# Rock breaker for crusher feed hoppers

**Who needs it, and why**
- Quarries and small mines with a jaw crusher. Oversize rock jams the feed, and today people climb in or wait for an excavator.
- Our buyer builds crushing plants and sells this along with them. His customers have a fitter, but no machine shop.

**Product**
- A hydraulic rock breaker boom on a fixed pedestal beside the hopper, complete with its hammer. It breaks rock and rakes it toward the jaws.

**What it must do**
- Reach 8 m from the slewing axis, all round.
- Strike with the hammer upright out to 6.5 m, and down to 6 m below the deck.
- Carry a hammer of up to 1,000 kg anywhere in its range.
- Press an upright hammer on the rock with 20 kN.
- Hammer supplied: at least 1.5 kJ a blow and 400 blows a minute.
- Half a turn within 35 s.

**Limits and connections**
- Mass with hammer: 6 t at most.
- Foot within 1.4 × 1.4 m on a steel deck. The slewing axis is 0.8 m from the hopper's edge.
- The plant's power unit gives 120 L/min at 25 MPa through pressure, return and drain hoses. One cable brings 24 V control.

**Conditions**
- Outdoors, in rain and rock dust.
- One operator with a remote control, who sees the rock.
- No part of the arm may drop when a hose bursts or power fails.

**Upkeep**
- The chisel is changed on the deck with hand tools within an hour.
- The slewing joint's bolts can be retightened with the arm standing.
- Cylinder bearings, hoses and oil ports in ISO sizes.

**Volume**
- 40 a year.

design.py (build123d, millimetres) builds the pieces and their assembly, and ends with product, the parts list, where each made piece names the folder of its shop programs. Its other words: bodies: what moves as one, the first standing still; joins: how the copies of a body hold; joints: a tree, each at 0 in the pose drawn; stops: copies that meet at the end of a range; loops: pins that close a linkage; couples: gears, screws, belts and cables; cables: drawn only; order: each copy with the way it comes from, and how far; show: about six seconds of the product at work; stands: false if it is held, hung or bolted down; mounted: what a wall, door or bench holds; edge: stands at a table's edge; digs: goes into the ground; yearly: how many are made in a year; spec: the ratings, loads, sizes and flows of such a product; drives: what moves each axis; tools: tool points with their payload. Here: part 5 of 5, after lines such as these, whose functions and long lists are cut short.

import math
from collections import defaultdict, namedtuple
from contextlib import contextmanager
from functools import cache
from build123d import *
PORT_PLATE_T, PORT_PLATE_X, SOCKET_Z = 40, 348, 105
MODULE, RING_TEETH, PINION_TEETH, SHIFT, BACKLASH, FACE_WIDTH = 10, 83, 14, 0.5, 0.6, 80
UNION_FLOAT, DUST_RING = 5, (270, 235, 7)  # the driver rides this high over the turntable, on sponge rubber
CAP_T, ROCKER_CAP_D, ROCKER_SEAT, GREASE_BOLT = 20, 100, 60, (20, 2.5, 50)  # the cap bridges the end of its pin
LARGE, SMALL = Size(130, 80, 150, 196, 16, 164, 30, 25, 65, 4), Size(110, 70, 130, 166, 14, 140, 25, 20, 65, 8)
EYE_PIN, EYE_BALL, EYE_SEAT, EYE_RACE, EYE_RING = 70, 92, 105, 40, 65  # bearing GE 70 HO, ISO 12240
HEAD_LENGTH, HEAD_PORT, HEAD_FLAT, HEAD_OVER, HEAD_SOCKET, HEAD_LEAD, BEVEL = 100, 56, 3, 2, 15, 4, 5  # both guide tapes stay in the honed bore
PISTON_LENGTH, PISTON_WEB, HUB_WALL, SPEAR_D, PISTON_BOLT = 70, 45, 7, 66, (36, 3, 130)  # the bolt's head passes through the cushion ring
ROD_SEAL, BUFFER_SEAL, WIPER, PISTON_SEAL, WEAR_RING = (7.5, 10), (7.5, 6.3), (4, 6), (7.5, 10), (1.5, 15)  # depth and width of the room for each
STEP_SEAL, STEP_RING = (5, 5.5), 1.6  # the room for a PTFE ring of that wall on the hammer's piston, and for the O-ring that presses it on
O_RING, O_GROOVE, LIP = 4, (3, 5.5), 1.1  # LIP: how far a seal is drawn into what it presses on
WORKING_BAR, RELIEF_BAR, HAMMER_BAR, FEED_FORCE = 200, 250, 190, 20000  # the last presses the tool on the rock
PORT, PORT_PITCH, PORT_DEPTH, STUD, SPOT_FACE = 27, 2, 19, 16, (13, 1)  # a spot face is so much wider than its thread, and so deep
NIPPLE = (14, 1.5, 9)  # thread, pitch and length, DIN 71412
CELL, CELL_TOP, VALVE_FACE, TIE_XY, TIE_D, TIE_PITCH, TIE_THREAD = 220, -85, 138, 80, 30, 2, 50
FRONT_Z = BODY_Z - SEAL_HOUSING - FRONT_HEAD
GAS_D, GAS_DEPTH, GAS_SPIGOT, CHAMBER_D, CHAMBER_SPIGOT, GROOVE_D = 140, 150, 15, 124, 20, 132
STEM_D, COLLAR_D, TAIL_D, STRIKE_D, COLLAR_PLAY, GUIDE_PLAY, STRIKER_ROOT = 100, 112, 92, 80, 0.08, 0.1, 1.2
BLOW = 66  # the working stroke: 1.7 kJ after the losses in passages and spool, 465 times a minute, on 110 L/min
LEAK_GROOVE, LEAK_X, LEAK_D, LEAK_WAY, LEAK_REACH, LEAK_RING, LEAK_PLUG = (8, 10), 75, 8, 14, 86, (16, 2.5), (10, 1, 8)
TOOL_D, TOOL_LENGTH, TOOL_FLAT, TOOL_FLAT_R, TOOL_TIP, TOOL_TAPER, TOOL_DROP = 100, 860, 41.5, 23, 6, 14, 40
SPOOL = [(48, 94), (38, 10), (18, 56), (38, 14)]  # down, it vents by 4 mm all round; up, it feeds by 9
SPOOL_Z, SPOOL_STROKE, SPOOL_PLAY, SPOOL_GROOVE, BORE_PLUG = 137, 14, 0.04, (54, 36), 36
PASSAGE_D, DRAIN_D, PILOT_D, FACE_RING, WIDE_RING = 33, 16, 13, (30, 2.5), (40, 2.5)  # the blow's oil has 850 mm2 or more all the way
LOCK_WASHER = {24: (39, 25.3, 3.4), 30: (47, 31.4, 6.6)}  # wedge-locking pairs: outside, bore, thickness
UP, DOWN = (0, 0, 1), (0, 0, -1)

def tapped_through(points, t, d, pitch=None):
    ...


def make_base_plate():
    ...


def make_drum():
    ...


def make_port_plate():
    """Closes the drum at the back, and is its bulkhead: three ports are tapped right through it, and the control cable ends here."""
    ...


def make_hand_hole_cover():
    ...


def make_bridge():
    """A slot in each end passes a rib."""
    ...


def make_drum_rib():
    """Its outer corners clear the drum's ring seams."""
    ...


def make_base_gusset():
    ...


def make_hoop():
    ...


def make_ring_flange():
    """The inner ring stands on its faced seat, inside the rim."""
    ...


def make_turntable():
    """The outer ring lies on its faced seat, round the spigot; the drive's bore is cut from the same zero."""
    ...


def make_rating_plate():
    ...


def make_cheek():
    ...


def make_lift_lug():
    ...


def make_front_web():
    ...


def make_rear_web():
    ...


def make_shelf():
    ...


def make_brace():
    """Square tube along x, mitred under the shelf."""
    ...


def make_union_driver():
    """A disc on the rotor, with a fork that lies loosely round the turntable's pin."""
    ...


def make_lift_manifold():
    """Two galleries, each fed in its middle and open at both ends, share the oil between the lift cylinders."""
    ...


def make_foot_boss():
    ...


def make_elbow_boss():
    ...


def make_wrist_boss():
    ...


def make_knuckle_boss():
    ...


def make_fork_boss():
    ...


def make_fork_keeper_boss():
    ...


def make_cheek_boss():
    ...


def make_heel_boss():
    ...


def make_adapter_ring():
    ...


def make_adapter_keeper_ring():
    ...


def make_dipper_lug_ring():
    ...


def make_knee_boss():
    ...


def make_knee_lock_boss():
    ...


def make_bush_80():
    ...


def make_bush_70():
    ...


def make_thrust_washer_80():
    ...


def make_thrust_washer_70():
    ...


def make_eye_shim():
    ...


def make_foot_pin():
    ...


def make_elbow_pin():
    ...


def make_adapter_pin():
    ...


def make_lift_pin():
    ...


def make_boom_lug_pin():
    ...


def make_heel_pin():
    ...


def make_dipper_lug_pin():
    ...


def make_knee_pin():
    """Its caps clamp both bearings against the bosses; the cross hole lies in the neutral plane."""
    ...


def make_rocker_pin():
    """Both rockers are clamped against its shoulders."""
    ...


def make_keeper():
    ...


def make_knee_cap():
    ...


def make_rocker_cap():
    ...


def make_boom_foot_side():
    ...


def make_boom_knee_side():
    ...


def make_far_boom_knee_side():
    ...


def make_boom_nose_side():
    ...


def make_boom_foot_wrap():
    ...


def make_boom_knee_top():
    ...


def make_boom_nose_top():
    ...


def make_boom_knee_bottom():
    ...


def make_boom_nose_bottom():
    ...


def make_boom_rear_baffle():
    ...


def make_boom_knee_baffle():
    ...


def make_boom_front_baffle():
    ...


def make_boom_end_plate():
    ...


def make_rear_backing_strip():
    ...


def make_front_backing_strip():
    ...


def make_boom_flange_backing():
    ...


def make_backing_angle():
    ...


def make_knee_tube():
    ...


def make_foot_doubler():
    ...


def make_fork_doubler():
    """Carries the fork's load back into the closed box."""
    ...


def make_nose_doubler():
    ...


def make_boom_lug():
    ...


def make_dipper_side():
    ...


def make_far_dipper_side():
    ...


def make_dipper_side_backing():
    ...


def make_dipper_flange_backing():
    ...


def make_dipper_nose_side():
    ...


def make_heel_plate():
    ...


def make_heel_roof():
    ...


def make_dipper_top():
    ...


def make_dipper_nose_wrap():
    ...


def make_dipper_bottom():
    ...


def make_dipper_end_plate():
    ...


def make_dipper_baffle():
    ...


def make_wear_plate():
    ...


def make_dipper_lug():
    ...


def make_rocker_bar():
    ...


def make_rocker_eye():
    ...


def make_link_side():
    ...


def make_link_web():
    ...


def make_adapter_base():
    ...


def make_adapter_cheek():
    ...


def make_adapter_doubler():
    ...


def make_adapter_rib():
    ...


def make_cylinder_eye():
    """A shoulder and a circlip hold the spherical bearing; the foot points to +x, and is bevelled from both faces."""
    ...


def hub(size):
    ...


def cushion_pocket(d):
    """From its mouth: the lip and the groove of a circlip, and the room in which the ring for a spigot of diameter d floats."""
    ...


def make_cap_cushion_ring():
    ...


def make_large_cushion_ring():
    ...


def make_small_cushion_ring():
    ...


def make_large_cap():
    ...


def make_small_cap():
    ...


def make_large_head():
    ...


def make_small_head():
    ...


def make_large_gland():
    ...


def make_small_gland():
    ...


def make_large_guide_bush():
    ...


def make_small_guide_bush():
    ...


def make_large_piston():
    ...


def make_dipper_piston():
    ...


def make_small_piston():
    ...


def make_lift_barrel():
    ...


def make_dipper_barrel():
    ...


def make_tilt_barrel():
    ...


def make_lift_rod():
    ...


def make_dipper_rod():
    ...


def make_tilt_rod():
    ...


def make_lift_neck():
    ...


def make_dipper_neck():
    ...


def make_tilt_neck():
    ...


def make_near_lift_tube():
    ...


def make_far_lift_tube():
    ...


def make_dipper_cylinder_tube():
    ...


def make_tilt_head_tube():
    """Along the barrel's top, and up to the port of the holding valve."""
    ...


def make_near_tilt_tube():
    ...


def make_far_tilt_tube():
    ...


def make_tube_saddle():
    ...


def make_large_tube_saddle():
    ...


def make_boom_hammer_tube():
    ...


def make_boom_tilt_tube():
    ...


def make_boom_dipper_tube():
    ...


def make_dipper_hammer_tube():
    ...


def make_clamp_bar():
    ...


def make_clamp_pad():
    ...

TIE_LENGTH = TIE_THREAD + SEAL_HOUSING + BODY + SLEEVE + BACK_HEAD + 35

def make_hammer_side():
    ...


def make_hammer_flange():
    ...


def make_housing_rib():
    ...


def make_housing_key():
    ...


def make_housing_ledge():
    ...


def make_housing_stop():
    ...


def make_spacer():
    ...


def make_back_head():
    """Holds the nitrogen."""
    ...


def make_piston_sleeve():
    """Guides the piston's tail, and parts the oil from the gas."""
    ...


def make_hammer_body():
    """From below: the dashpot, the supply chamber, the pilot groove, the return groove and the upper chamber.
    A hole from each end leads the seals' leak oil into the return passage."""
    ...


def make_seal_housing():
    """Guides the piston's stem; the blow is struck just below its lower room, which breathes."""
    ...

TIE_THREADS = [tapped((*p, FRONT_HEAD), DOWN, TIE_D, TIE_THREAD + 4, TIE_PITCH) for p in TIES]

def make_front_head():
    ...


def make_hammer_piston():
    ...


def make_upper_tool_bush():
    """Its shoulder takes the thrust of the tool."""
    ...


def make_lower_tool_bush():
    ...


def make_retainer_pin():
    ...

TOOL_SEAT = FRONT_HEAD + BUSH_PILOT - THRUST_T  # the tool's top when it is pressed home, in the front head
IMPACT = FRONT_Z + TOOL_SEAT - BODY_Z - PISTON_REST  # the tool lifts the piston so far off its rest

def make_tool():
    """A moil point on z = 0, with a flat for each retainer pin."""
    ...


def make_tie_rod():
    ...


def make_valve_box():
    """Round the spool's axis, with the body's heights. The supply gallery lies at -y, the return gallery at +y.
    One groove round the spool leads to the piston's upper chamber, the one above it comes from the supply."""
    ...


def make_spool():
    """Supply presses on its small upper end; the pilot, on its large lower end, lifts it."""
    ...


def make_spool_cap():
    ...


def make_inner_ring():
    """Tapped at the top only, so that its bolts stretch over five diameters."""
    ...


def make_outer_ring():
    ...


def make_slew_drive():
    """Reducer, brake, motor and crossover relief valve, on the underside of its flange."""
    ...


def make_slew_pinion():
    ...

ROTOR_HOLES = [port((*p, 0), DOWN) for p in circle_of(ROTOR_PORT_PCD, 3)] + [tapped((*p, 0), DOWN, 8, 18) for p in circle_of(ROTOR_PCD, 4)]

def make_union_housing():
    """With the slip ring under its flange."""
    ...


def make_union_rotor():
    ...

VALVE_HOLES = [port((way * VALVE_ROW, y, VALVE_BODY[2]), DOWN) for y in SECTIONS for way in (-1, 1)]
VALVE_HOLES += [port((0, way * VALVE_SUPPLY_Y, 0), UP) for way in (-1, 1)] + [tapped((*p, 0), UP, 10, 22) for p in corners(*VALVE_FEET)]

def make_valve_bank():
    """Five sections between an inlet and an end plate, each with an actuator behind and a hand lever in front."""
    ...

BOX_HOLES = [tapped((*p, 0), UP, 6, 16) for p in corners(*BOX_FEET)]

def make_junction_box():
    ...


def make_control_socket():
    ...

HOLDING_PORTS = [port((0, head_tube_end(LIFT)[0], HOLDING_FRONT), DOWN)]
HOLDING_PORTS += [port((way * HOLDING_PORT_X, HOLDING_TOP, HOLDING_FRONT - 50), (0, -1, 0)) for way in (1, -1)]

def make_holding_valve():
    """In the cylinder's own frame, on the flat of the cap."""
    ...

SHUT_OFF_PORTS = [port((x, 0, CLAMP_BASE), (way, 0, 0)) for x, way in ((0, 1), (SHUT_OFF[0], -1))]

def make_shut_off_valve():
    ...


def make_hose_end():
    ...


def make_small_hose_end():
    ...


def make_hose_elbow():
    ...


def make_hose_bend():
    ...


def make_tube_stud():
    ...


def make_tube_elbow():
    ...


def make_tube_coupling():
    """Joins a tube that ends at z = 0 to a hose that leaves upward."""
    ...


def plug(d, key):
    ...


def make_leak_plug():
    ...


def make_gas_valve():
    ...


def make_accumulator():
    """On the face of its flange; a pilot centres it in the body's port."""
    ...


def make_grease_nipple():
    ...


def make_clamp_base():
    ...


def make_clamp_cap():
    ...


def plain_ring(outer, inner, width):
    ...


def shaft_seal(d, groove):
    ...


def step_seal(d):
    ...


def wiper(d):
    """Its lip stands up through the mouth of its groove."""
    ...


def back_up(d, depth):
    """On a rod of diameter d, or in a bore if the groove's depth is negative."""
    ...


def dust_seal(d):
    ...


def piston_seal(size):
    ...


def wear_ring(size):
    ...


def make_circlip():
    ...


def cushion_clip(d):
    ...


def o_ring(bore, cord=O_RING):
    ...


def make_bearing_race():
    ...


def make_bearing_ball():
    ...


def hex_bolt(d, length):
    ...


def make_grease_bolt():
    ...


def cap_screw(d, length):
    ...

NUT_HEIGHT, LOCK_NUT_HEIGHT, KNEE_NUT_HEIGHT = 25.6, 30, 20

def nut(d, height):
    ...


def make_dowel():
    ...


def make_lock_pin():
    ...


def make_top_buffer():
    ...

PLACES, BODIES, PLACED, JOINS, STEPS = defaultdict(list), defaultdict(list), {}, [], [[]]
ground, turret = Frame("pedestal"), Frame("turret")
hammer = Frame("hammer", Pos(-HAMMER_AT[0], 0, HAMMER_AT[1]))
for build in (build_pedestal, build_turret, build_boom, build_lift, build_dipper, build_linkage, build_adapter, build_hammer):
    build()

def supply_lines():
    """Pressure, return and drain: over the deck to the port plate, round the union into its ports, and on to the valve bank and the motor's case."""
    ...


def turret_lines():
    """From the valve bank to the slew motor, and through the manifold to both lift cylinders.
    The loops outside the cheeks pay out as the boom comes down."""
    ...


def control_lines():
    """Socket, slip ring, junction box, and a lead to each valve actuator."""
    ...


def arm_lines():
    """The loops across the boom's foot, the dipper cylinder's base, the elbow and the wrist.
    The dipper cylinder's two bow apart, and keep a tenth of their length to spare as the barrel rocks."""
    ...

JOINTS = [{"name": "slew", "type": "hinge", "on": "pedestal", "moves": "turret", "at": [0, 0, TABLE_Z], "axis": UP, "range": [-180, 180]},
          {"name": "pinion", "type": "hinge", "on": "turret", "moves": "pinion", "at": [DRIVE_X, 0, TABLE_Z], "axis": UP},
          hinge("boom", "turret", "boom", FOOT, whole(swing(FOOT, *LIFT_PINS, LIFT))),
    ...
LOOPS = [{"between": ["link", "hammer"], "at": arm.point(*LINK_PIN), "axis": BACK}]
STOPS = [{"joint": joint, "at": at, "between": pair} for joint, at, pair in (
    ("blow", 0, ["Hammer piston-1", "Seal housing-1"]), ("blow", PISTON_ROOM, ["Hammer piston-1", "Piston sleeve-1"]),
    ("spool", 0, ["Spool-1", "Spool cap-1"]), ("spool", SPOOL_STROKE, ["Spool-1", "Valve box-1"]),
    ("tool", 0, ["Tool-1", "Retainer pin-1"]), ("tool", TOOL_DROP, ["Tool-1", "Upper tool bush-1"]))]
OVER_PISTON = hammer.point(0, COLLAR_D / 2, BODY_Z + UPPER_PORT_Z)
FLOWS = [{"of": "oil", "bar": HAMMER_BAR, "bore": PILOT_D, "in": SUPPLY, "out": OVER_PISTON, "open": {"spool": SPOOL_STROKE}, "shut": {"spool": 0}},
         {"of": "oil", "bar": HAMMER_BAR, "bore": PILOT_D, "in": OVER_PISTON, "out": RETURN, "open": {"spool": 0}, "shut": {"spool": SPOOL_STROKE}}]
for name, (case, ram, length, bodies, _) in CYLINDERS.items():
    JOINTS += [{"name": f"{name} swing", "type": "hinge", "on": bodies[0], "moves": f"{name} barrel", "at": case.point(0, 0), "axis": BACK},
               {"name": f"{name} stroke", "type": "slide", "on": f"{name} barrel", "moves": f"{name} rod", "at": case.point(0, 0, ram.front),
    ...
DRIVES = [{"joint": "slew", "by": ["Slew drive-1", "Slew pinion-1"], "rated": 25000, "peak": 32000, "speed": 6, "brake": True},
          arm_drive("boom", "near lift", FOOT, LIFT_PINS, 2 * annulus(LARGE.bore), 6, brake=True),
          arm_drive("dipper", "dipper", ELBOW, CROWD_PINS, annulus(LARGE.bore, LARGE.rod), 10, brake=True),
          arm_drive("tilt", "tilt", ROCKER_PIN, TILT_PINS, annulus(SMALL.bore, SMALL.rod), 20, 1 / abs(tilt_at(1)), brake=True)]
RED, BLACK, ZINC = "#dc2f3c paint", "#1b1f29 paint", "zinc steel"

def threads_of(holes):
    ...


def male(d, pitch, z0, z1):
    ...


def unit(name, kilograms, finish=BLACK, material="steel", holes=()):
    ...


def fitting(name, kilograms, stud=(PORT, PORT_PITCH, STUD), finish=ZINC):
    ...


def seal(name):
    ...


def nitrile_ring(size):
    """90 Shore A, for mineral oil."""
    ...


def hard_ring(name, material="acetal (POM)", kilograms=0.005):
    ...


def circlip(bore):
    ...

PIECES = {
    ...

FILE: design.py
    "Union rotor": unit("rotary union, 3 passages, 25 MPa, with 12-way slip ring", 24, "steel", holes=ROTOR_HOLES),
    "Valve bank": unit("proportional valve bank, 5 sections, 120 L/min, 25 MPa, 24 V, with relief valves", 42, holes=VALVE_HOLES),
    "Junction box": unit("terminal box IP66 with six cable glands", 2.5, "grey paint", "aluminium", BOX_HOLES),
    "Control socket": fitting("12-pin panel socket M25 x 1.5, keyed, IP67", 0.15, (25, 1.5, PORT_PLATE_T)),
    "Holding valve": unit("double load-holding valve, flanged, 120 L/min, 35 MPa", 5, holes=HOLDING_PORTS),
    "Shut-off valve": unit("high-pressure ball valve DN20", 1.3, RED, holes=SHUT_OFF_PORTS),
    "Hose end": fitting("swivel hose end DN20 on a straight adapter M27 x 2", 0.5),
    "Small hose end": fitting("swivel hose end DN12 on a straight adapter M27 x 2", 0.35),
    "Hose elbow": fitting("swivel hose end DN20 on a banjo elbow M27 x 2", 0.6),
    "Hose bend": fitting("swivel hose end DN20 on a 45 deg adjustable adapter M27 x 2", 0.6),
    "Tube stud": fitting("cutting-ring stud coupling 25S, M27 x 2", 0.3),
    "Tube elbow": fitting("cutting-ring banjo elbow 25S, M27 x 2", 0.4),
    "Tube coupling": unit("hose end DN20 with cutting ring 25S", 0.5, ZINC),
    "Port plug": fitting("sealing plug M27 x 2, ISO 9974-4", 0.1),
    "Leak plug": fitting("taper plug M10 x 1, DIN 906", 0.004, LEAK_PLUG),
    "Bore plug": fitting("sealing plug M36 x 2", 0.15, (BORE_PLUG, PORT_PITCH, STUD)),
    "Gas valve": fitting("nitrogen charging valve M27 x 2", 0.2),
    "Accumulator": unit("flanged diaphragm accumulator for breakers, 0.5 L, 25 MPa, 28 mm port for 700 L/min, charged to 6 MPa", 6),
    "Grease nipple": fitting("grease nipple M14 x 1.5, DIN 71412", 0.02, NIPPLE),
    "Grease bolt": fitting("hexagon bolt M20 x 50, drilled, with grease nipple", 0.18, GREASE_BOLT),
    "Clamp base": unit("tube clamp 25, DIN 3015-1, lower half", 0.04, RED, "PP"),
    "Clamp cap": unit("tube clamp 25, DIN 3015-1, upper half with cover", 0.1, RED, "PP"),
    "Black clamp base": unit("tube clamp 25, DIN 3015-1, lower half", 0.04, BLACK, "PP"),
    "Black clamp cap": unit("tube clamp 25, DIN 3015-1, upper half with cover", 0.1, BLACK, "PP"),
    "Bearing race": unit("spherical plain bearing GE 70 HO-2RS", 0.8, "steel"),
    "Bearing ball": unit("spherical plain bearing GE 70 HO-2RS", 0.9, "steel"),
    "Circlip": circlip(EYE_SEAT),
    **{f"{which} cushion clip": circlip(cushion_pocket(d)[0][0]) for which, d in (("Cap", SPEAR_D), ("Large", hub(LARGE)), ("Small", hub(SMALL)))},
    "Union dust ring": unit("sponge rubber ring 270 x 235 x 7, self-adhesive", 0.02, "black rubber", "foam"),
    "Dust seal 80": seal("pin dust seal 80 x 95 x 6"),
    "Dust seal 70": seal("pin dust seal 70 x 85 x 6"),
    "Large buffer seal": seal("buffer seal 80 x 95 x 6 with its own back-up ring, 50 MPa"),
    "Large rod seal": seal("rod seal 80 x 95 x 9.5, 94 Shore A, 40 MPa"),
    "Large wiper": {**seal("wiper seal 80 x 88 x 5.5/9"), "finish": "black rubber"},
    "Large piston seal": seal("piston seal 130 x 115 x 9.5, 55 Shore D, energised, 50 MPa"),
    "Large rod back-up": hard_ring("back-up ring 80 x 95 x 1.5, scarf cut"),
    "Large piston back-up": hard_ring("back-up ring 115 x 130 x 1.5, scarf cut"),
    "Large gland back-up": hard_ring("back-up ring 126 x 132 x 1.5, scarf cut", "PTFE"),
    "Large wear ring": {**unit("guide tape 15 x 1.5, cut for a 130 bore", 0.03, "brown plastic", "PTFE"), "flexible": True},
    "Large gland ring": nitrile_ring("126x4"),
    "Large rod ring": nitrile_ring("78x4"),
    "Small buffer seal": seal("buffer seal 70 x 85 x 6 with its own back-up ring, 50 MPa"),
    "Small rod seal": seal("rod seal 70 x 85 x 9.5, 94 Shore A, 40 MPa"),
    "Small wiper": {**seal("wiper seal 70 x 78 x 5.5/9"), "finish": "black rubber"},
    "Small piston seal": seal("piston seal 110 x 95 x 9.5, 55 Shore D, energised, 50 MPa"),
    "Small rod back-up": hard_ring("back-up ring 70 x 85 x 1.5, scarf cut"),
    "Small piston back-up": hard_ring("back-up ring 95 x 110 x 1.5, scarf cut"),
    "Small gland back-up": hard_ring("back-up ring 106 x 112 x 1.5, scarf cut", "PTFE"),
    "Small wear ring": {**unit("guide tape 15 x 1.5, cut for a 110 bore", 0.03, "brown plastic", "PTFE"), "flexible": True},
    "Small gland ring": nitrile_ring("106x4"),
    "Small rod ring": nitrile_ring("68x4"),
    "Stem wiper": seal("wiper seal for breakers 100 x 108 x 5.5/9"),
    "Stem seal": seal("U-packing seal for breakers 100 x 115 x 9.5"),
    "Stem buffer seal": hard_ring("PTFE-bronze step seal 100 x 103.2 x 5.2, 15 m/s", "PTFE"),
    "Stem buffer ring": nitrile_ring("102x4"),
    "Tail seal": seal("U-packing seal for breakers 92 x 107 x 9.5"),
    "Tail buffer seal": hard_ring("PTFE-bronze step seal 92 x 95.2 x 5.2, 15 m/s", "PTFE"),
    "Tail buffer ring": nitrile_ring("94x4"),
    "Chamber back-up": hard_ring("back-up ring 118 x 124 x 1.5, scarf cut", "PTFE"),
    "Spool cap back-up": hard_ring("back-up ring 42 x 48 x 1.5, scarf cut", "PTFE", 0.001),
    "Leak ring": nitrile_ring("16x2.5"),
    "Chamber ring": nitrile_ring("118x4"),
    "Gas ring": nitrile_ring("134x4"),
    "Spool cap ring": nitrile_ring("42x4"),
    "Face ring": nitrile_ring("30x2.5"),
    "Wide face ring": nitrile_ring("40x2.5"),
    "Cheek bolt": {"bought": "ISO4017 M12x25"},
    "Cover bolt": {"bought": "ISO4017 M8x20"},
    "Accumulator screw": {"bought": "ISO4762 M16x50"},
    "Keeper bolt": {"bought": "ISO4017 M12x30"},
    "Outer ring bolt": {"bought": "ISO4017 M20x120"},
    "Valve bolt": {"bought": "ISO4017 M10x30"},
    "Box bolt": {"bought": "ISO4017 M6x25"},
    "Clamp bolt": {"bought": "ISO4017 M6x50"},
    "Shut-off bolt": {"bought": "ISO4017 M6x55"},
    "Knee bolt": {"bought": "ISO4017 M20x50"},
    "Knee lock bolt": {"bought": "ISO4017 M20x180"},
    "Knee lock nut": unit("all-metal lock nut M20, ISO 7042", 0.07, ZINC, holes=tapped_through([(0, 0)], KNEE_NUT_HEIGHT, 20)),
    "Flange bolt": {"bought": "ISO4017 M24x60"},
    "Union screw": {"bought": "ISO4762 M12x40"},
    "Inner ring screw": {"bought": "ISO4017 M20x130"},
    "Rotor screw": {"bought": "ISO4762 M8x25"},
    "Drive screw": {"bought": "ISO4762 M16x55"},
    "Manifold screw": {"bought": "ISO4762 M10x70"},
    "Large gland screw": {"bought": "ISO4762 M16x60"},
    "Small gland screw": {"bought": "ISO4762 M14x50"},
    "Holding valve screw": {"bought": "ISO4762 M8x110"},
    "Spool cap screw": {"bought": "ISO4762 M10x30"},
    "Valve box screw": {"bought": "ISO4762 M16x110"},
    "Cross bolt": fitting("hexagon bolt M30 x 300, ISO 4014, 10.9", 1.9, (30, 3.5, 300), RED),
    "Cross nut": unit("all-metal lock nut M30, ISO 7042", 0.25, RED, holes=tapped_through([(0, 0)], LOCK_NUT_HEIGHT, 30, 3.5)),
    "Piston bolt": fitting("hexagon bolt M36 x 3 x 130, ISO 8676, 10.9", 1.4, PISTON_BOLT, "steel"),
    "Dowel": {"bought": "ISO2338 20x50"},
    "Flange washer": unit("wedge-locking washer pair M24, DIN 25201", 0.015, ZINC),
    "Tie washer": unit("wedge-locking washer pair M30, DIN 25201", 0.045, ZINC),
    "Tie nut": unit("hexagon nut M30 x 2, ISO 8673", 0.23, "blackened steel", holes=tapped_through([(0, 0)], NUT_HEIGHT, TIE_D, TIE_PITCH)),
    "Lock pin": unit("spring pin 12 x 200, ISO 8752", 0.11, "blackened steel"),
    "Top buffer": unit("polyurethane buffer 110 x 126", 1.4, "yellow plastic", "TPU"),
}
PIECES["Front head"]["threads"] = threads_of(TIE_THREADS)
PIECES["Tie rod"]["threads"] = [male(TIE_D, TIE_PITCH, 0, TIE_THREAD + 10), male(TIE_D, TIE_PITCH, TIE_LENGTH - TIE_THREAD - 10, TIE_LENGTH)]


def copies(piece, part):
    return [place * part for place in PLACES[piece]]


if __name__ == "__main__":
    assembly = Compound(children=[
        *copies("Base plate", make_base_plate()),  # Base plate
        *copies("Base gusset", make_base_gusset()),  # Base gusset
        *copies("Hoop", make_hoop()),  # Hoop
        *copies("Cheek", make_cheek()),  # Cheek
        *copies("Rating plate", make_rating_plate()),  # Rating plate
        *copies("Front web", make_front_web()),  # Front web
        *copies("Rear web", make_rear_web()),  # Rear web
        *copies("Adapter cheek", make_adapter_cheek()),  # Adapter cheek
        *copies("Adapter doubler", make_adapter_doubler()),  # Adapter doubler
        *copies("Adapter rib", make_adapter_rib()),  # Adapter rib
        *copies("Port plate", make_port_plate()),  # Port plate
        *copies("Bridge", make_bridge()),  # Bridge
        *copies("Ring flange", make_ring_flange()),  # Ring flange
        *copies("Turntable", make_turntable()),  # Turntable
        *copies("Shelf", make_shelf()),  # Shelf
        *copies("Adapter base", make_adapter_base()),  # Adapter base
        *copies("Tube saddle", make_tube_saddle()),  # Tube saddle
        *copies("Large tube saddle", make_large_tube_saddle()),  # Large tube saddle
        *copies("Drum", make_drum()),  # Drum
        *copies("Drum rib", make_drum_rib()),  # Drum rib
        *copies("Hand hole cover", make_hand_hole_cover()),  # Hand hole cover
        *copies("Brace", make_brace()),  # Brace
        *copies("Lift lug", make_lift_lug()),  # Lift lug
        *copies("Boom lug", make_boom_lug()),  # Boom lug
        *copies("Union driver", make_union_driver()),  # Union driver
        *copies("Keeper", make_keeper()),  # Keeper
        *copies("Knee cap", make_knee_cap()),  # Knee cap
        *copies("Rocker cap", make_rocker_cap()),  # Rocker cap
        *copies("Lift manifold", make_lift_manifold()),  # Lift manifold
        *copies("Foot boss", make_foot_boss()),  # Foot boss
        *copies("Elbow boss", make_elbow_boss()),  # Elbow boss
        *copies("Wrist boss", make_wrist_boss()),  # Wrist boss
        *copies("Knuckle boss", make_knuckle_boss()),  # Knuckle boss
        *copies("Fork boss", make_fork_boss()),  # Fork boss
        *copies("Fork keeper boss", make_fork_keeper_boss()),  # Fork keeper boss
        *copies("Heel boss", make_heel_boss()),  # Heel boss
        *copies("Knee boss", make_knee_boss()),  # Knee boss
        *copies("Knee lock boss", make_knee_lock_boss()),  # Knee lock boss
        *copies("Dipper lug ring", make_dipper_lug_ring()),  # Dipper lug ring
        *copies("Rocker eye", make_rocker_eye()),  # Rocker eye
        *copies("Cheek boss", make_cheek_boss()),  # Cheek boss
        *copies("Adapter ring", make_adapter_ring()),  # Adapter ring
        *copies("Adapter keeper ring", make_adapter_keeper_ring()),  # Adapter keeper ring
        *copies("Bush 80", make_bush_80()),  # Bush 80
        *copies("Bush 70", make_bush_70()),  # Bush 70
        *copies("Large guide bush", make_large_guide_bush()),  # Large guide bush
        *copies("Small guide bush", make_small_guide_bush()),  # Small guide bush
        *copies("Thrust washer 80", make_thrust_washer_80()),  # Thrust washer 80
        *copies("Thrust washer 70", make_thrust_washer_70()),  # Thrust washer 70
        *copies("Eye shim", make_eye_shim()),  # Eye shim
        *copies("Cap cushion ring", make_cap_cushion_ring()),  # Cap cushion ring
        *copies("Large cushion ring", make_large_cushion_ring()),  # Large cushion ring
        *copies("Small cushion ring", make_small_cushion_ring()),  # Small cushion ring
        *copies("Foot pin", make_foot_pin()),  # Foot pin
        *copies("Elbow pin", make_elbow_pin()),  # Elbow pin
        *copies("Adapter pin", make_adapter_pin()),  # Adapter pin
        *copies("Lift pin", make_lift_pin()),  # Lift pin
        *copies("Boom lug pin", make_boom_lug_pin()),  # Boom lug pin
        *copies("Heel pin", make_heel_pin()),  # Heel pin
        *copies("Dipper lug pin", make_dipper_lug_pin()),  # Dipper lug pin
        *copies("Knee pin", make_knee_pin()),  # Knee pin
        *copies("Rocker pin", make_rocker_pin()),  # Rocker pin
        *copies("Boom foot side", make_boom_foot_side()),  # Boom foot side
        *copies("Boom knee side", make_boom_knee_side()),  # Boom knee side
        *copies("Far boom knee side", make_far_boom_knee_side()),  # Far boom knee side
        *copies("Boom nose side", make_boom_nose_side()),  # Boom nose side
        *copies("Boom rear baffle", make_boom_rear_baffle()),  # Boom rear baffle
        *copies("Boom knee baffle", make_boom_knee_baffle()),  # Boom knee baffle
        *copies("Boom front baffle", make_boom_front_baffle()),  # Boom front baffle
        *copies("Boom end plate", make_boom_end_plate()),  # Boom end plate
        *copies("Rear backing strip", make_rear_backing_strip()),  # Rear backing strip
        *copies("Front backing strip", make_front_backing_strip()),  # Front backing strip
        *copies("Boom flange backing", make_boom_flange_backing()),  # Boom flange backing
        *copies("Foot doubler", make_foot_doubler()),  # Foot doubler
        *copies("Fork doubler", make_fork_doubler()),  # Fork doubler
        *copies("Nose doubler", make_nose_doubler()),  # Nose doubler
        *copies("Dipper side", make_dipper_side()),  # Dipper side
        *copies("Far dipper side", make_far_dipper_side()),  # Far dipper side
        *copies("Dipper side backing", make_dipper_side_backing()),  # Dipper side backing
        *copies("Dipper flange backing", make_dipper_flange_backing()),  # Dipper flange backing
        *copies("Dipper nose side", make_dipper_nose_side()),  # Dipper nose side
        *copies("Heel plate", make_heel_plate()),  # Heel plate
        *copies("Heel roof", make_heel_roof()),  # Heel roof
        *copies("Dipper end plate", make_dipper_end_plate()),  # Dipper end plate
        *copies("Dipper baffle", make_dipper_baffle()),  # Dipper baffle
        *copies("Wear plate", make_wear_plate()),  # Wear plate
        *copies("Dipper lug", make_dipper_lug()),  # Dipper lug
        *copies("Rocker bar", make_rocker_bar()),  # Rocker bar
        *copies("Link side", make_link_side()),  # Link side
        *copies("Link web", make_link_web()),  # Link web
        *copies("Hammer side", make_hammer_side()),  # Hammer side
        *copies("Housing rib", make_housing_rib()),  # Housing rib
        *copies("Housing key", make_housing_key()),  # Housing key
        *copies("Housing ledge", make_housing_ledge()),  # Housing ledge
        *copies("Housing stop", make_housing_stop()),  # Housing stop
        *copies("Boom foot wrap", make_boom_foot_wrap()),  # Boom foot wrap
        *copies("Boom knee top", make_boom_knee_top()),  # Boom knee top
        *copies("Boom nose top", make_boom_nose_top()),  # Boom nose top
        *copies("Boom knee bottom", make_boom_knee_bottom()),  # Boom knee bottom
        *copies("Boom nose bottom", make_boom_nose_bottom()),  # Boom nose bottom
        *copies("Dipper top", make_dipper_top()),  # Dipper top
        *copies("Dipper nose wrap", make_dipper_nose_wrap()),  # Dipper nose wrap
        *copies("Dipper bottom", make_dipper_bottom()),  # Dipper bottom
        *copies("Clamp bar", make_clamp_bar()),  # Clamp bar
        *copies("Clamp pad", make_clamp_pad()),  # Clamp pad
        *copies("Hammer flange", make_hammer_flange()),  # Hammer flange
        *copies("Backing angle", make_backing_angle()),  # Backing angle
        *copies("Knee tube", make_knee_tube()),  # Knee tube
        *copies("Spacer", make_spacer()),  # Spacer
        *copies("Boom dipper tube", make_boom_dipper_tube()),  # Boom dipper tube
        *copies("Dipper cylinder tube", make_dipper_cylinder_tube()),  # Dipper cylinder tube
        *copies("Cylinder eye", make_cylinder_eye()),  # Cylinder eye
        *copies("Large cap", make_large_cap()),  # Large cap
        *copies("Small cap", make_small_cap()),  # Small cap
        *copies("Large head", make_large_head()),  # Large head
        *copies("Small head", make_small_head()),  # Small head
        *copies("Large gland", make_large_gland()),  # Large gland
        *copies("Small gland", make_small_gland()),  # Small gland
        *copies("Large piston", make_large_piston()),  # Large piston
        *copies("Dipper piston", make_dipper_piston()),  # Dipper piston
        *copies("Small piston", make_small_piston()),  # Small piston
        *copies("Lift barrel", make_lift_barrel()),  # Lift barrel
        *copies("Dipper barrel", make_dipper_barrel()),  # Dipper barrel
        *copies("Tilt barrel", make_tilt_barrel()),  # Tilt barrel
        *copies("Lift rod", make_lift_rod()),  # Lift rod
        *copies("Dipper rod", make_dipper_rod()),  # Dipper rod
        *copies("Tilt rod", make_tilt_rod()),  # Tilt rod
        *copies("Lift neck", make_lift_neck()),  # Lift neck
        *copies("Dipper neck", make_dipper_neck()),  # Dipper neck
        *copies("Tilt neck", make_tilt_neck()),  # Tilt neck
        *copies("Near lift tube", make_near_lift_tube()),  # Near lift tube
        *copies("Far lift tube", make_far_lift_tube()),  # Far lift tube
        *copies("Tilt head tube", make_tilt_head_tube()),  # Tilt head tube
        *copies("Near tilt tube", make_near_tilt_tube()),  # Near tilt tube
        *copies("Far tilt tube", make_far_tilt_tube()),  # Far tilt tube
        *copies("Boom hammer tube", make_boom_hammer_tube()),  # Boom hammer tube
        *copies("Boom tilt tube", make_boom_tilt_tube()),  # Boom tilt tube
        *copies("Dipper hammer tube", make_dipper_hammer_tube()),  # Dipper hammer tube
        *copies("Back head", make_back_head()),  # Back head
        *copies("Piston sleeve", make_piston_sleeve()),  # Piston sleeve
        *copies("Hammer body", make_hammer_body()),  # Hammer body
        *copies("Seal housing", make_seal_housing()),  # Seal housing
        *copies("Front head", make_front_head()),  # Front head
        *copies("Upper tool bush", make_upper_tool_bush()),  # Upper tool bush
        *copies("Lower tool bush", make_lower_tool_bush()),  # Lower tool bush
        *copies("Retainer pin", make_retainer_pin()),  # Retainer pin
        *copies("Tool", make_tool()),  # Tool
        *copies("Tie rod", make_tie_rod()),  # Tie rod
        *copies("Valve box", make_valve_box()),  # Valve box
        *copies("Spool cap", make_spool_cap()),  # Spool cap
        *copies("Hammer piston", make_hammer_piston()),  # Hammer piston
        *copies("Spool", make_spool()),  # Spool
        *copies("Foot fork boss", make_fork_boss()),  # Foot fork boss
        *copies("Foot keeper boss", make_fork_keeper_boss()),  # Foot keeper boss
        *copies("Black keeper", make_keeper()),  # Black keeper
        *copies("Inner ring", make_inner_ring()),  # Inner ring
        *copies("Outer ring", make_outer_ring()),  # Outer ring
        *copies("Slew drive", make_slew_drive()),  # Slew drive
        *copies("Slew pinion", make_slew_pinion()),  # Slew pinion
        *copies("Union housing", make_union_housing()),  # Union housing
        *copies("Union rotor", make_union_rotor()),  # Union rotor
        *copies("Valve bank", make_valve_bank()),  # Valve bank
        *copies("Junction box", make_junction_box()),  # Junction box
        *copies("Control socket", make_control_socket()),  # Control socket
        *copies("Holding valve", make_holding_valve()),  # Holding valve
        *copies("Shut-off valve", make_shut_off_valve()),  # Shut-off valve
        *copies("Hose end", make_hose_end()),  # Hose end
        *copies("Small hose end", make_small_hose_end()),  # Small hose end
        *copies("Hose elbow", make_hose_elbow()),  # Hose elbow
        *copies("Hose bend", make_hose_bend()),  # Hose bend
        *copies("Tube stud", make_tube_stud()),  # Tube stud
        *copies("Tube elbow", make_tube_elbow()),  # Tube elbow
        *copies("Tube coupling", make_tube_coupling()),  # Tube coupling
        *copies("Port plug", plug(PORT, 12)),  # Port plug
        *copies("Bore plug", plug(BORE_PLUG, 19)),  # Bore plug
        *copies("Leak plug", make_leak_plug()),  # Leak plug
        *copies("Gas valve", make_gas_valve()),  # Gas valve
        *copies("Accumulator", make_accumulator()),  # Accumulator
        *copies("Grease nipple", make_grease_nipple()),  # Grease nipple
        *copies("Grease bolt", make_grease_bolt()),  # Grease bolt
        *copies("Clamp base", make_clamp_base()),  # Clamp base
        *copies("Clamp cap", make_clamp_cap()),  # Clamp cap
        *copies("Black clamp base", make_clamp_base()),  # Black clamp base
        *copies("Black clamp cap", make_clamp_cap()),  # Black clamp cap
        *copies("Bearing race", make_bearing_race()),  # Bearing race
        *copies("Bearing ball", make_bearing_ball()),  # Bearing ball
        *copies("Circlip", make_circlip()),  # Circlip
        *copies("Cap cushion clip", cushion_clip(SPEAR_D)),  # Cap cushion clip
        *copies("Large cushion clip", cushion_clip(hub(LARGE))),  # Large cushion clip
        *copies("Small cushion clip", cushion_clip(hub(SMALL))),  # Small cushion clip
        *copies("Union dust ring", plain_ring(*DUST_RING)),  # Union dust ring
        *copies("Dust seal 80", dust_seal(80)),  # Dust seal 80
        *copies("Dust seal 70", dust_seal(70)),  # Dust seal 70
        *copies("Large buffer seal", shaft_seal(LARGE.rod, BUFFER_SEAL)),  # Large buffer seal
        *copies("Large rod seal", shaft_seal(LARGE.rod, ROD_SEAL)),  # Large rod seal
        *copies("Large wiper", wiper(LARGE.rod)),  # Large wiper
        *copies("Large piston seal", piston_seal(LARGE)),  # Large piston seal
        *copies("Large wear ring", wear_ring(LARGE)),  # Large wear ring
        *copies("Large gland ring", o_ring(LARGE.bore + HEAD_OVER - 2 * O_GROOVE[0])),  # Large gland ring
        *copies("Large rod ring", o_ring(LARGE.rod + 2 * (O_GROOVE[0] - O_RING))),  # Large rod ring
        *copies("Large rod back-up", back_up(LARGE.rod, ROD_SEAL[0])),  # Large rod back-up
        *copies("Large piston back-up", back_up(LARGE.bore, -PISTON_SEAL[0])),  # Large piston back-up
        *copies("Large gland back-up", back_up(LARGE.bore + HEAD_OVER, -O_GROOVE[0])),  # Large gland back-up
        *copies("Small buffer seal", shaft_seal(SMALL.rod, BUFFER_SEAL)),  # Small buffer seal
        *copies("Small rod seal", shaft_seal(SMALL.rod, ROD_SEAL)),  # Small rod seal
        *copies("Small wiper", wiper(SMALL.rod)),  # Small wiper
        *copies("Small piston seal", piston_seal(SMALL)),  # Small piston seal
        *copies("Small wear ring", wear_ring(SMALL)),  # Small wear ring
        *copies("Small gland ring", o_ring(SMALL.bore + HEAD_OVER - 2 * O_GROOVE[0])),  # Small gland ring
        *copies("Small rod ring", o_ring(SMALL.rod + 2 * (O_GROOVE[0] - O_RING))),  # Small rod ring
        *copies("Small rod back-up", back_up(SMALL.rod, ROD_SEAL[0])),  # Small rod back-up
        *copies("Small piston back-up", back_up(SMALL.bore, -PISTON_SEAL[0])),  # Small piston back-up
        *copies("Small gland back-up", back_up(SMALL.bore + HEAD_OVER, -O_GROOVE[0])),  # Small gland back-up
        *copies("Stem wiper", wiper(STEM_D + GUIDE_PLAY)),  # Stem wiper
        *copies("Stem seal", shaft_seal(STEM_D + GUIDE_PLAY, ROD_SEAL)),  # Stem seal
        *copies("Tail seal", shaft_seal(TAIL_D + GUIDE_PLAY, ROD_SEAL)),  # Tail seal
        *copies("Stem buffer seal", step_seal(STEM_D)),  # Stem buffer seal
        *copies("Tail buffer seal", step_seal(TAIL_D)),  # Tail buffer seal
        *copies("Stem buffer ring", o_ring(STEM_D + 2 * (STEP_SEAL[0] - O_RING))),  # Stem buffer ring
        *copies("Tail buffer ring", o_ring(TAIL_D + 2 * (STEP_SEAL[0] - O_RING))),  # Tail buffer ring
        *copies("Leak ring", o_ring(*LEAK_RING)),  # Leak ring
        *copies("Chamber ring", o_ring(CHAMBER_D - 2 * O_GROOVE[0])),  # Chamber ring
        *copies("Gas ring", o_ring(GAS_D - 2 * O_GROOVE[0])),  # Gas ring
        *copies("Spool cap ring", o_ring(SPOOL[0][0] - 2 * O_GROOVE[0])),  # Spool cap ring
        *copies("Face ring", o_ring(*FACE_RING)),  # Face ring
        *copies("Wide face ring", o_ring(*WIDE_RING)),  # Wide face ring

        *copies("Chamber back-up", back_up(CHAMBER_D, -O_GROOVE[0])),  # Chamber back-up
        *copies("Spool cap back-up", back_up(SPOOL[0][0], -O_GROOVE[0])),  # Spool cap back-up
        *copies("Cheek bolt", hex_bolt(12, 25)),  # Cheek bolt
        *copies("Cover bolt", hex_bolt(8, 20)),  # Cover bolt
        *copies("Accumulator screw", cap_screw(16, 50)),  # Accumulator screw
        *copies("Keeper bolt", hex_bolt(12, 30)),  # Keeper bolt
        *copies("Outer ring bolt", hex_bolt(20, 120)),  # Outer ring bolt
        *copies("Valve bolt", hex_bolt(10, 30)),  # Valve bolt
        *copies("Box bolt", hex_bolt(6, 25)),  # Box bolt
        *copies("Clamp bolt", hex_bolt(6, 50)),  # Clamp bolt
        *copies("Shut-off bolt", hex_bolt(6, 55)),  # Shut-off bolt
        *copies("Knee bolt", hex_bolt(20, 50)),  # Knee bolt
        *copies("Knee lock bolt", hex_bolt(20, 180)),  # Knee lock bolt
        *copies("Knee lock nut", nut(20, KNEE_NUT_HEIGHT)),  # Knee lock nut
        *copies("Flange bolt", hex_bolt(24, 60)),  # Flange bolt
        *copies("Union screw", cap_screw(12, 40)),  # Union screw
        *copies("Inner ring screw", hex_bolt(20, 130)),  # Inner ring screw
        *copies("Rotor screw", cap_screw(8, 25)),  # Rotor screw
        *copies("Drive screw", cap_screw(16, 55)),  # Drive screw
        *copies("Manifold screw", cap_screw(10, 70)),  # Manifold screw
        *copies("Large gland screw", cap_screw(16, 60)),  # Large gland screw
        *copies("Small gland screw", cap_screw(14, 50)),  # Small gland screw
        *copies("Holding valve screw", cap_screw(8, 110)),  # Holding valve screw
        *copies("Spool cap screw", cap_screw(10, 30)),  # Spool cap screw
        *copies("Valve box screw", cap_screw(16, 110)),  # Valve box screw
        *copies("Cross bolt", hex_bolt(30, 300)),  # Cross bolt
        *copies("Cross nut", nut(30, LOCK_NUT_HEIGHT)),  # Cross nut
        *copies("Piston bolt", hex_bolt(*PISTON_BOLT[::2])),  # Piston bolt
        *copies("Dowel", make_dowel()),  # Dowel
        *copies("Flange washer", plain_ring(*LOCK_WASHER[24])),  # Flange washer
        *copies("Tie washer", plain_ring(*LOCK_WASHER[TIE_D])),  # Tie washer
        *copies("Tie nut", nut(TIE_D, NUT_HEIGHT)),  # Tie nut
        *copies("Lock pin", make_lock_pin()),  # Lock pin
        *copies("Top buffer", make_top_buffer()),  # Top buffer
    ])

product = {
    "name": "Pedestal hydraulic rock breaker boom",
    "yearly": 40,
    "pieces": PIECES,
    "bodies": dict(BODIES),
    "joins": JOINS,
    "joints": JOINTS,
    "stops": STOPS,
    "loops": LOOPS,
    "couples": [{"follows": "pinion", "drive": "slew", "ratio": -RING_TEETH / PINION_TEETH, "between": ["Slew pinion-1", "Inner ring-1"]}],
    "drives": DRIVES,
    "tools": [{"on": "Tool-1", "at": hammer.point(0, 0, FRONT_Z + TOOL_SEAT - TOOL_DROP - TOOL_LENGTH), "payload_kg": 1000}],
    # Oil: 25 MPa, 120 L/min from the power unit. Pressure, return and drain pass the rotary union to the valve bank,
    #   whose sections feed lift (through the manifold and two holding valves), hammer, dipper and tilt (a holding valve each) and slew.
    #   The slew brake is released by the motor's own pressure; its case drains to the union.
    #   The hammer's section has a relief valve of its own, set to 190 bar.
    # 24 V DC, 5 A, fused in the cabinet, from its valve drivers: control socket, slip ring, 12-core cable, junction box, one lead to each of the
    #   five valve actuators (1 A each). The cabinet's stop relay cuts this rail and the pump's contactor. The arm has no encoders.
    "cables": supply_lines() + turret_lines() + arm_lines() + control_lines(),
    "order": STEPS[0],
    "show": [{"move": {"slew": 20, "boom": -12, "dipper": 12, "tilt": 0}, "seconds": 1.2},
             {"move": {"boom": -20, "dipper": 5, "tilt": 15, "tool": TOOL_DROP, "blow": IMPACT}, "seconds": 0.9},
             *[{"move": move, "seconds": seconds} for _ in range(3)
               for move, seconds in (({"blow": IMPACT + BLOW, "spool": 0}, 0.15), ({"blow": IMPACT, "spool": SPOOL_STROKE}, 0.08))],
             {"move": {"boom": -24, "dipper": 30, "tilt": 15, "tool": 0, "blow": 0, "spool": 0}, "seconds": 1},
             {"move": {"slew": -15, "boom": -4, "dipper": -36, "tilt": 35}, "seconds": 1.4},
             {"move": {"slew": 0, "boom": 0, "dipper": 0, "tilt": 0}, "seconds": 1}],
    "stands": False,
    "mounted": ["Base plate-1"],
    "edge": [-1, 0, 800],  # the deck ends at the hopper
    "digs": ["Tool-1"],
    "spec": {"grams": 5200000, "flows": FLOWS,
             "loads": [{"on": "Tool-1", "newtons": FEED_FORCE, "way": UP}, *({"in": f"{name} barrel-1", "bar": RELIEF_BAR} for name in ("Lift", "Tilt"))]},
}
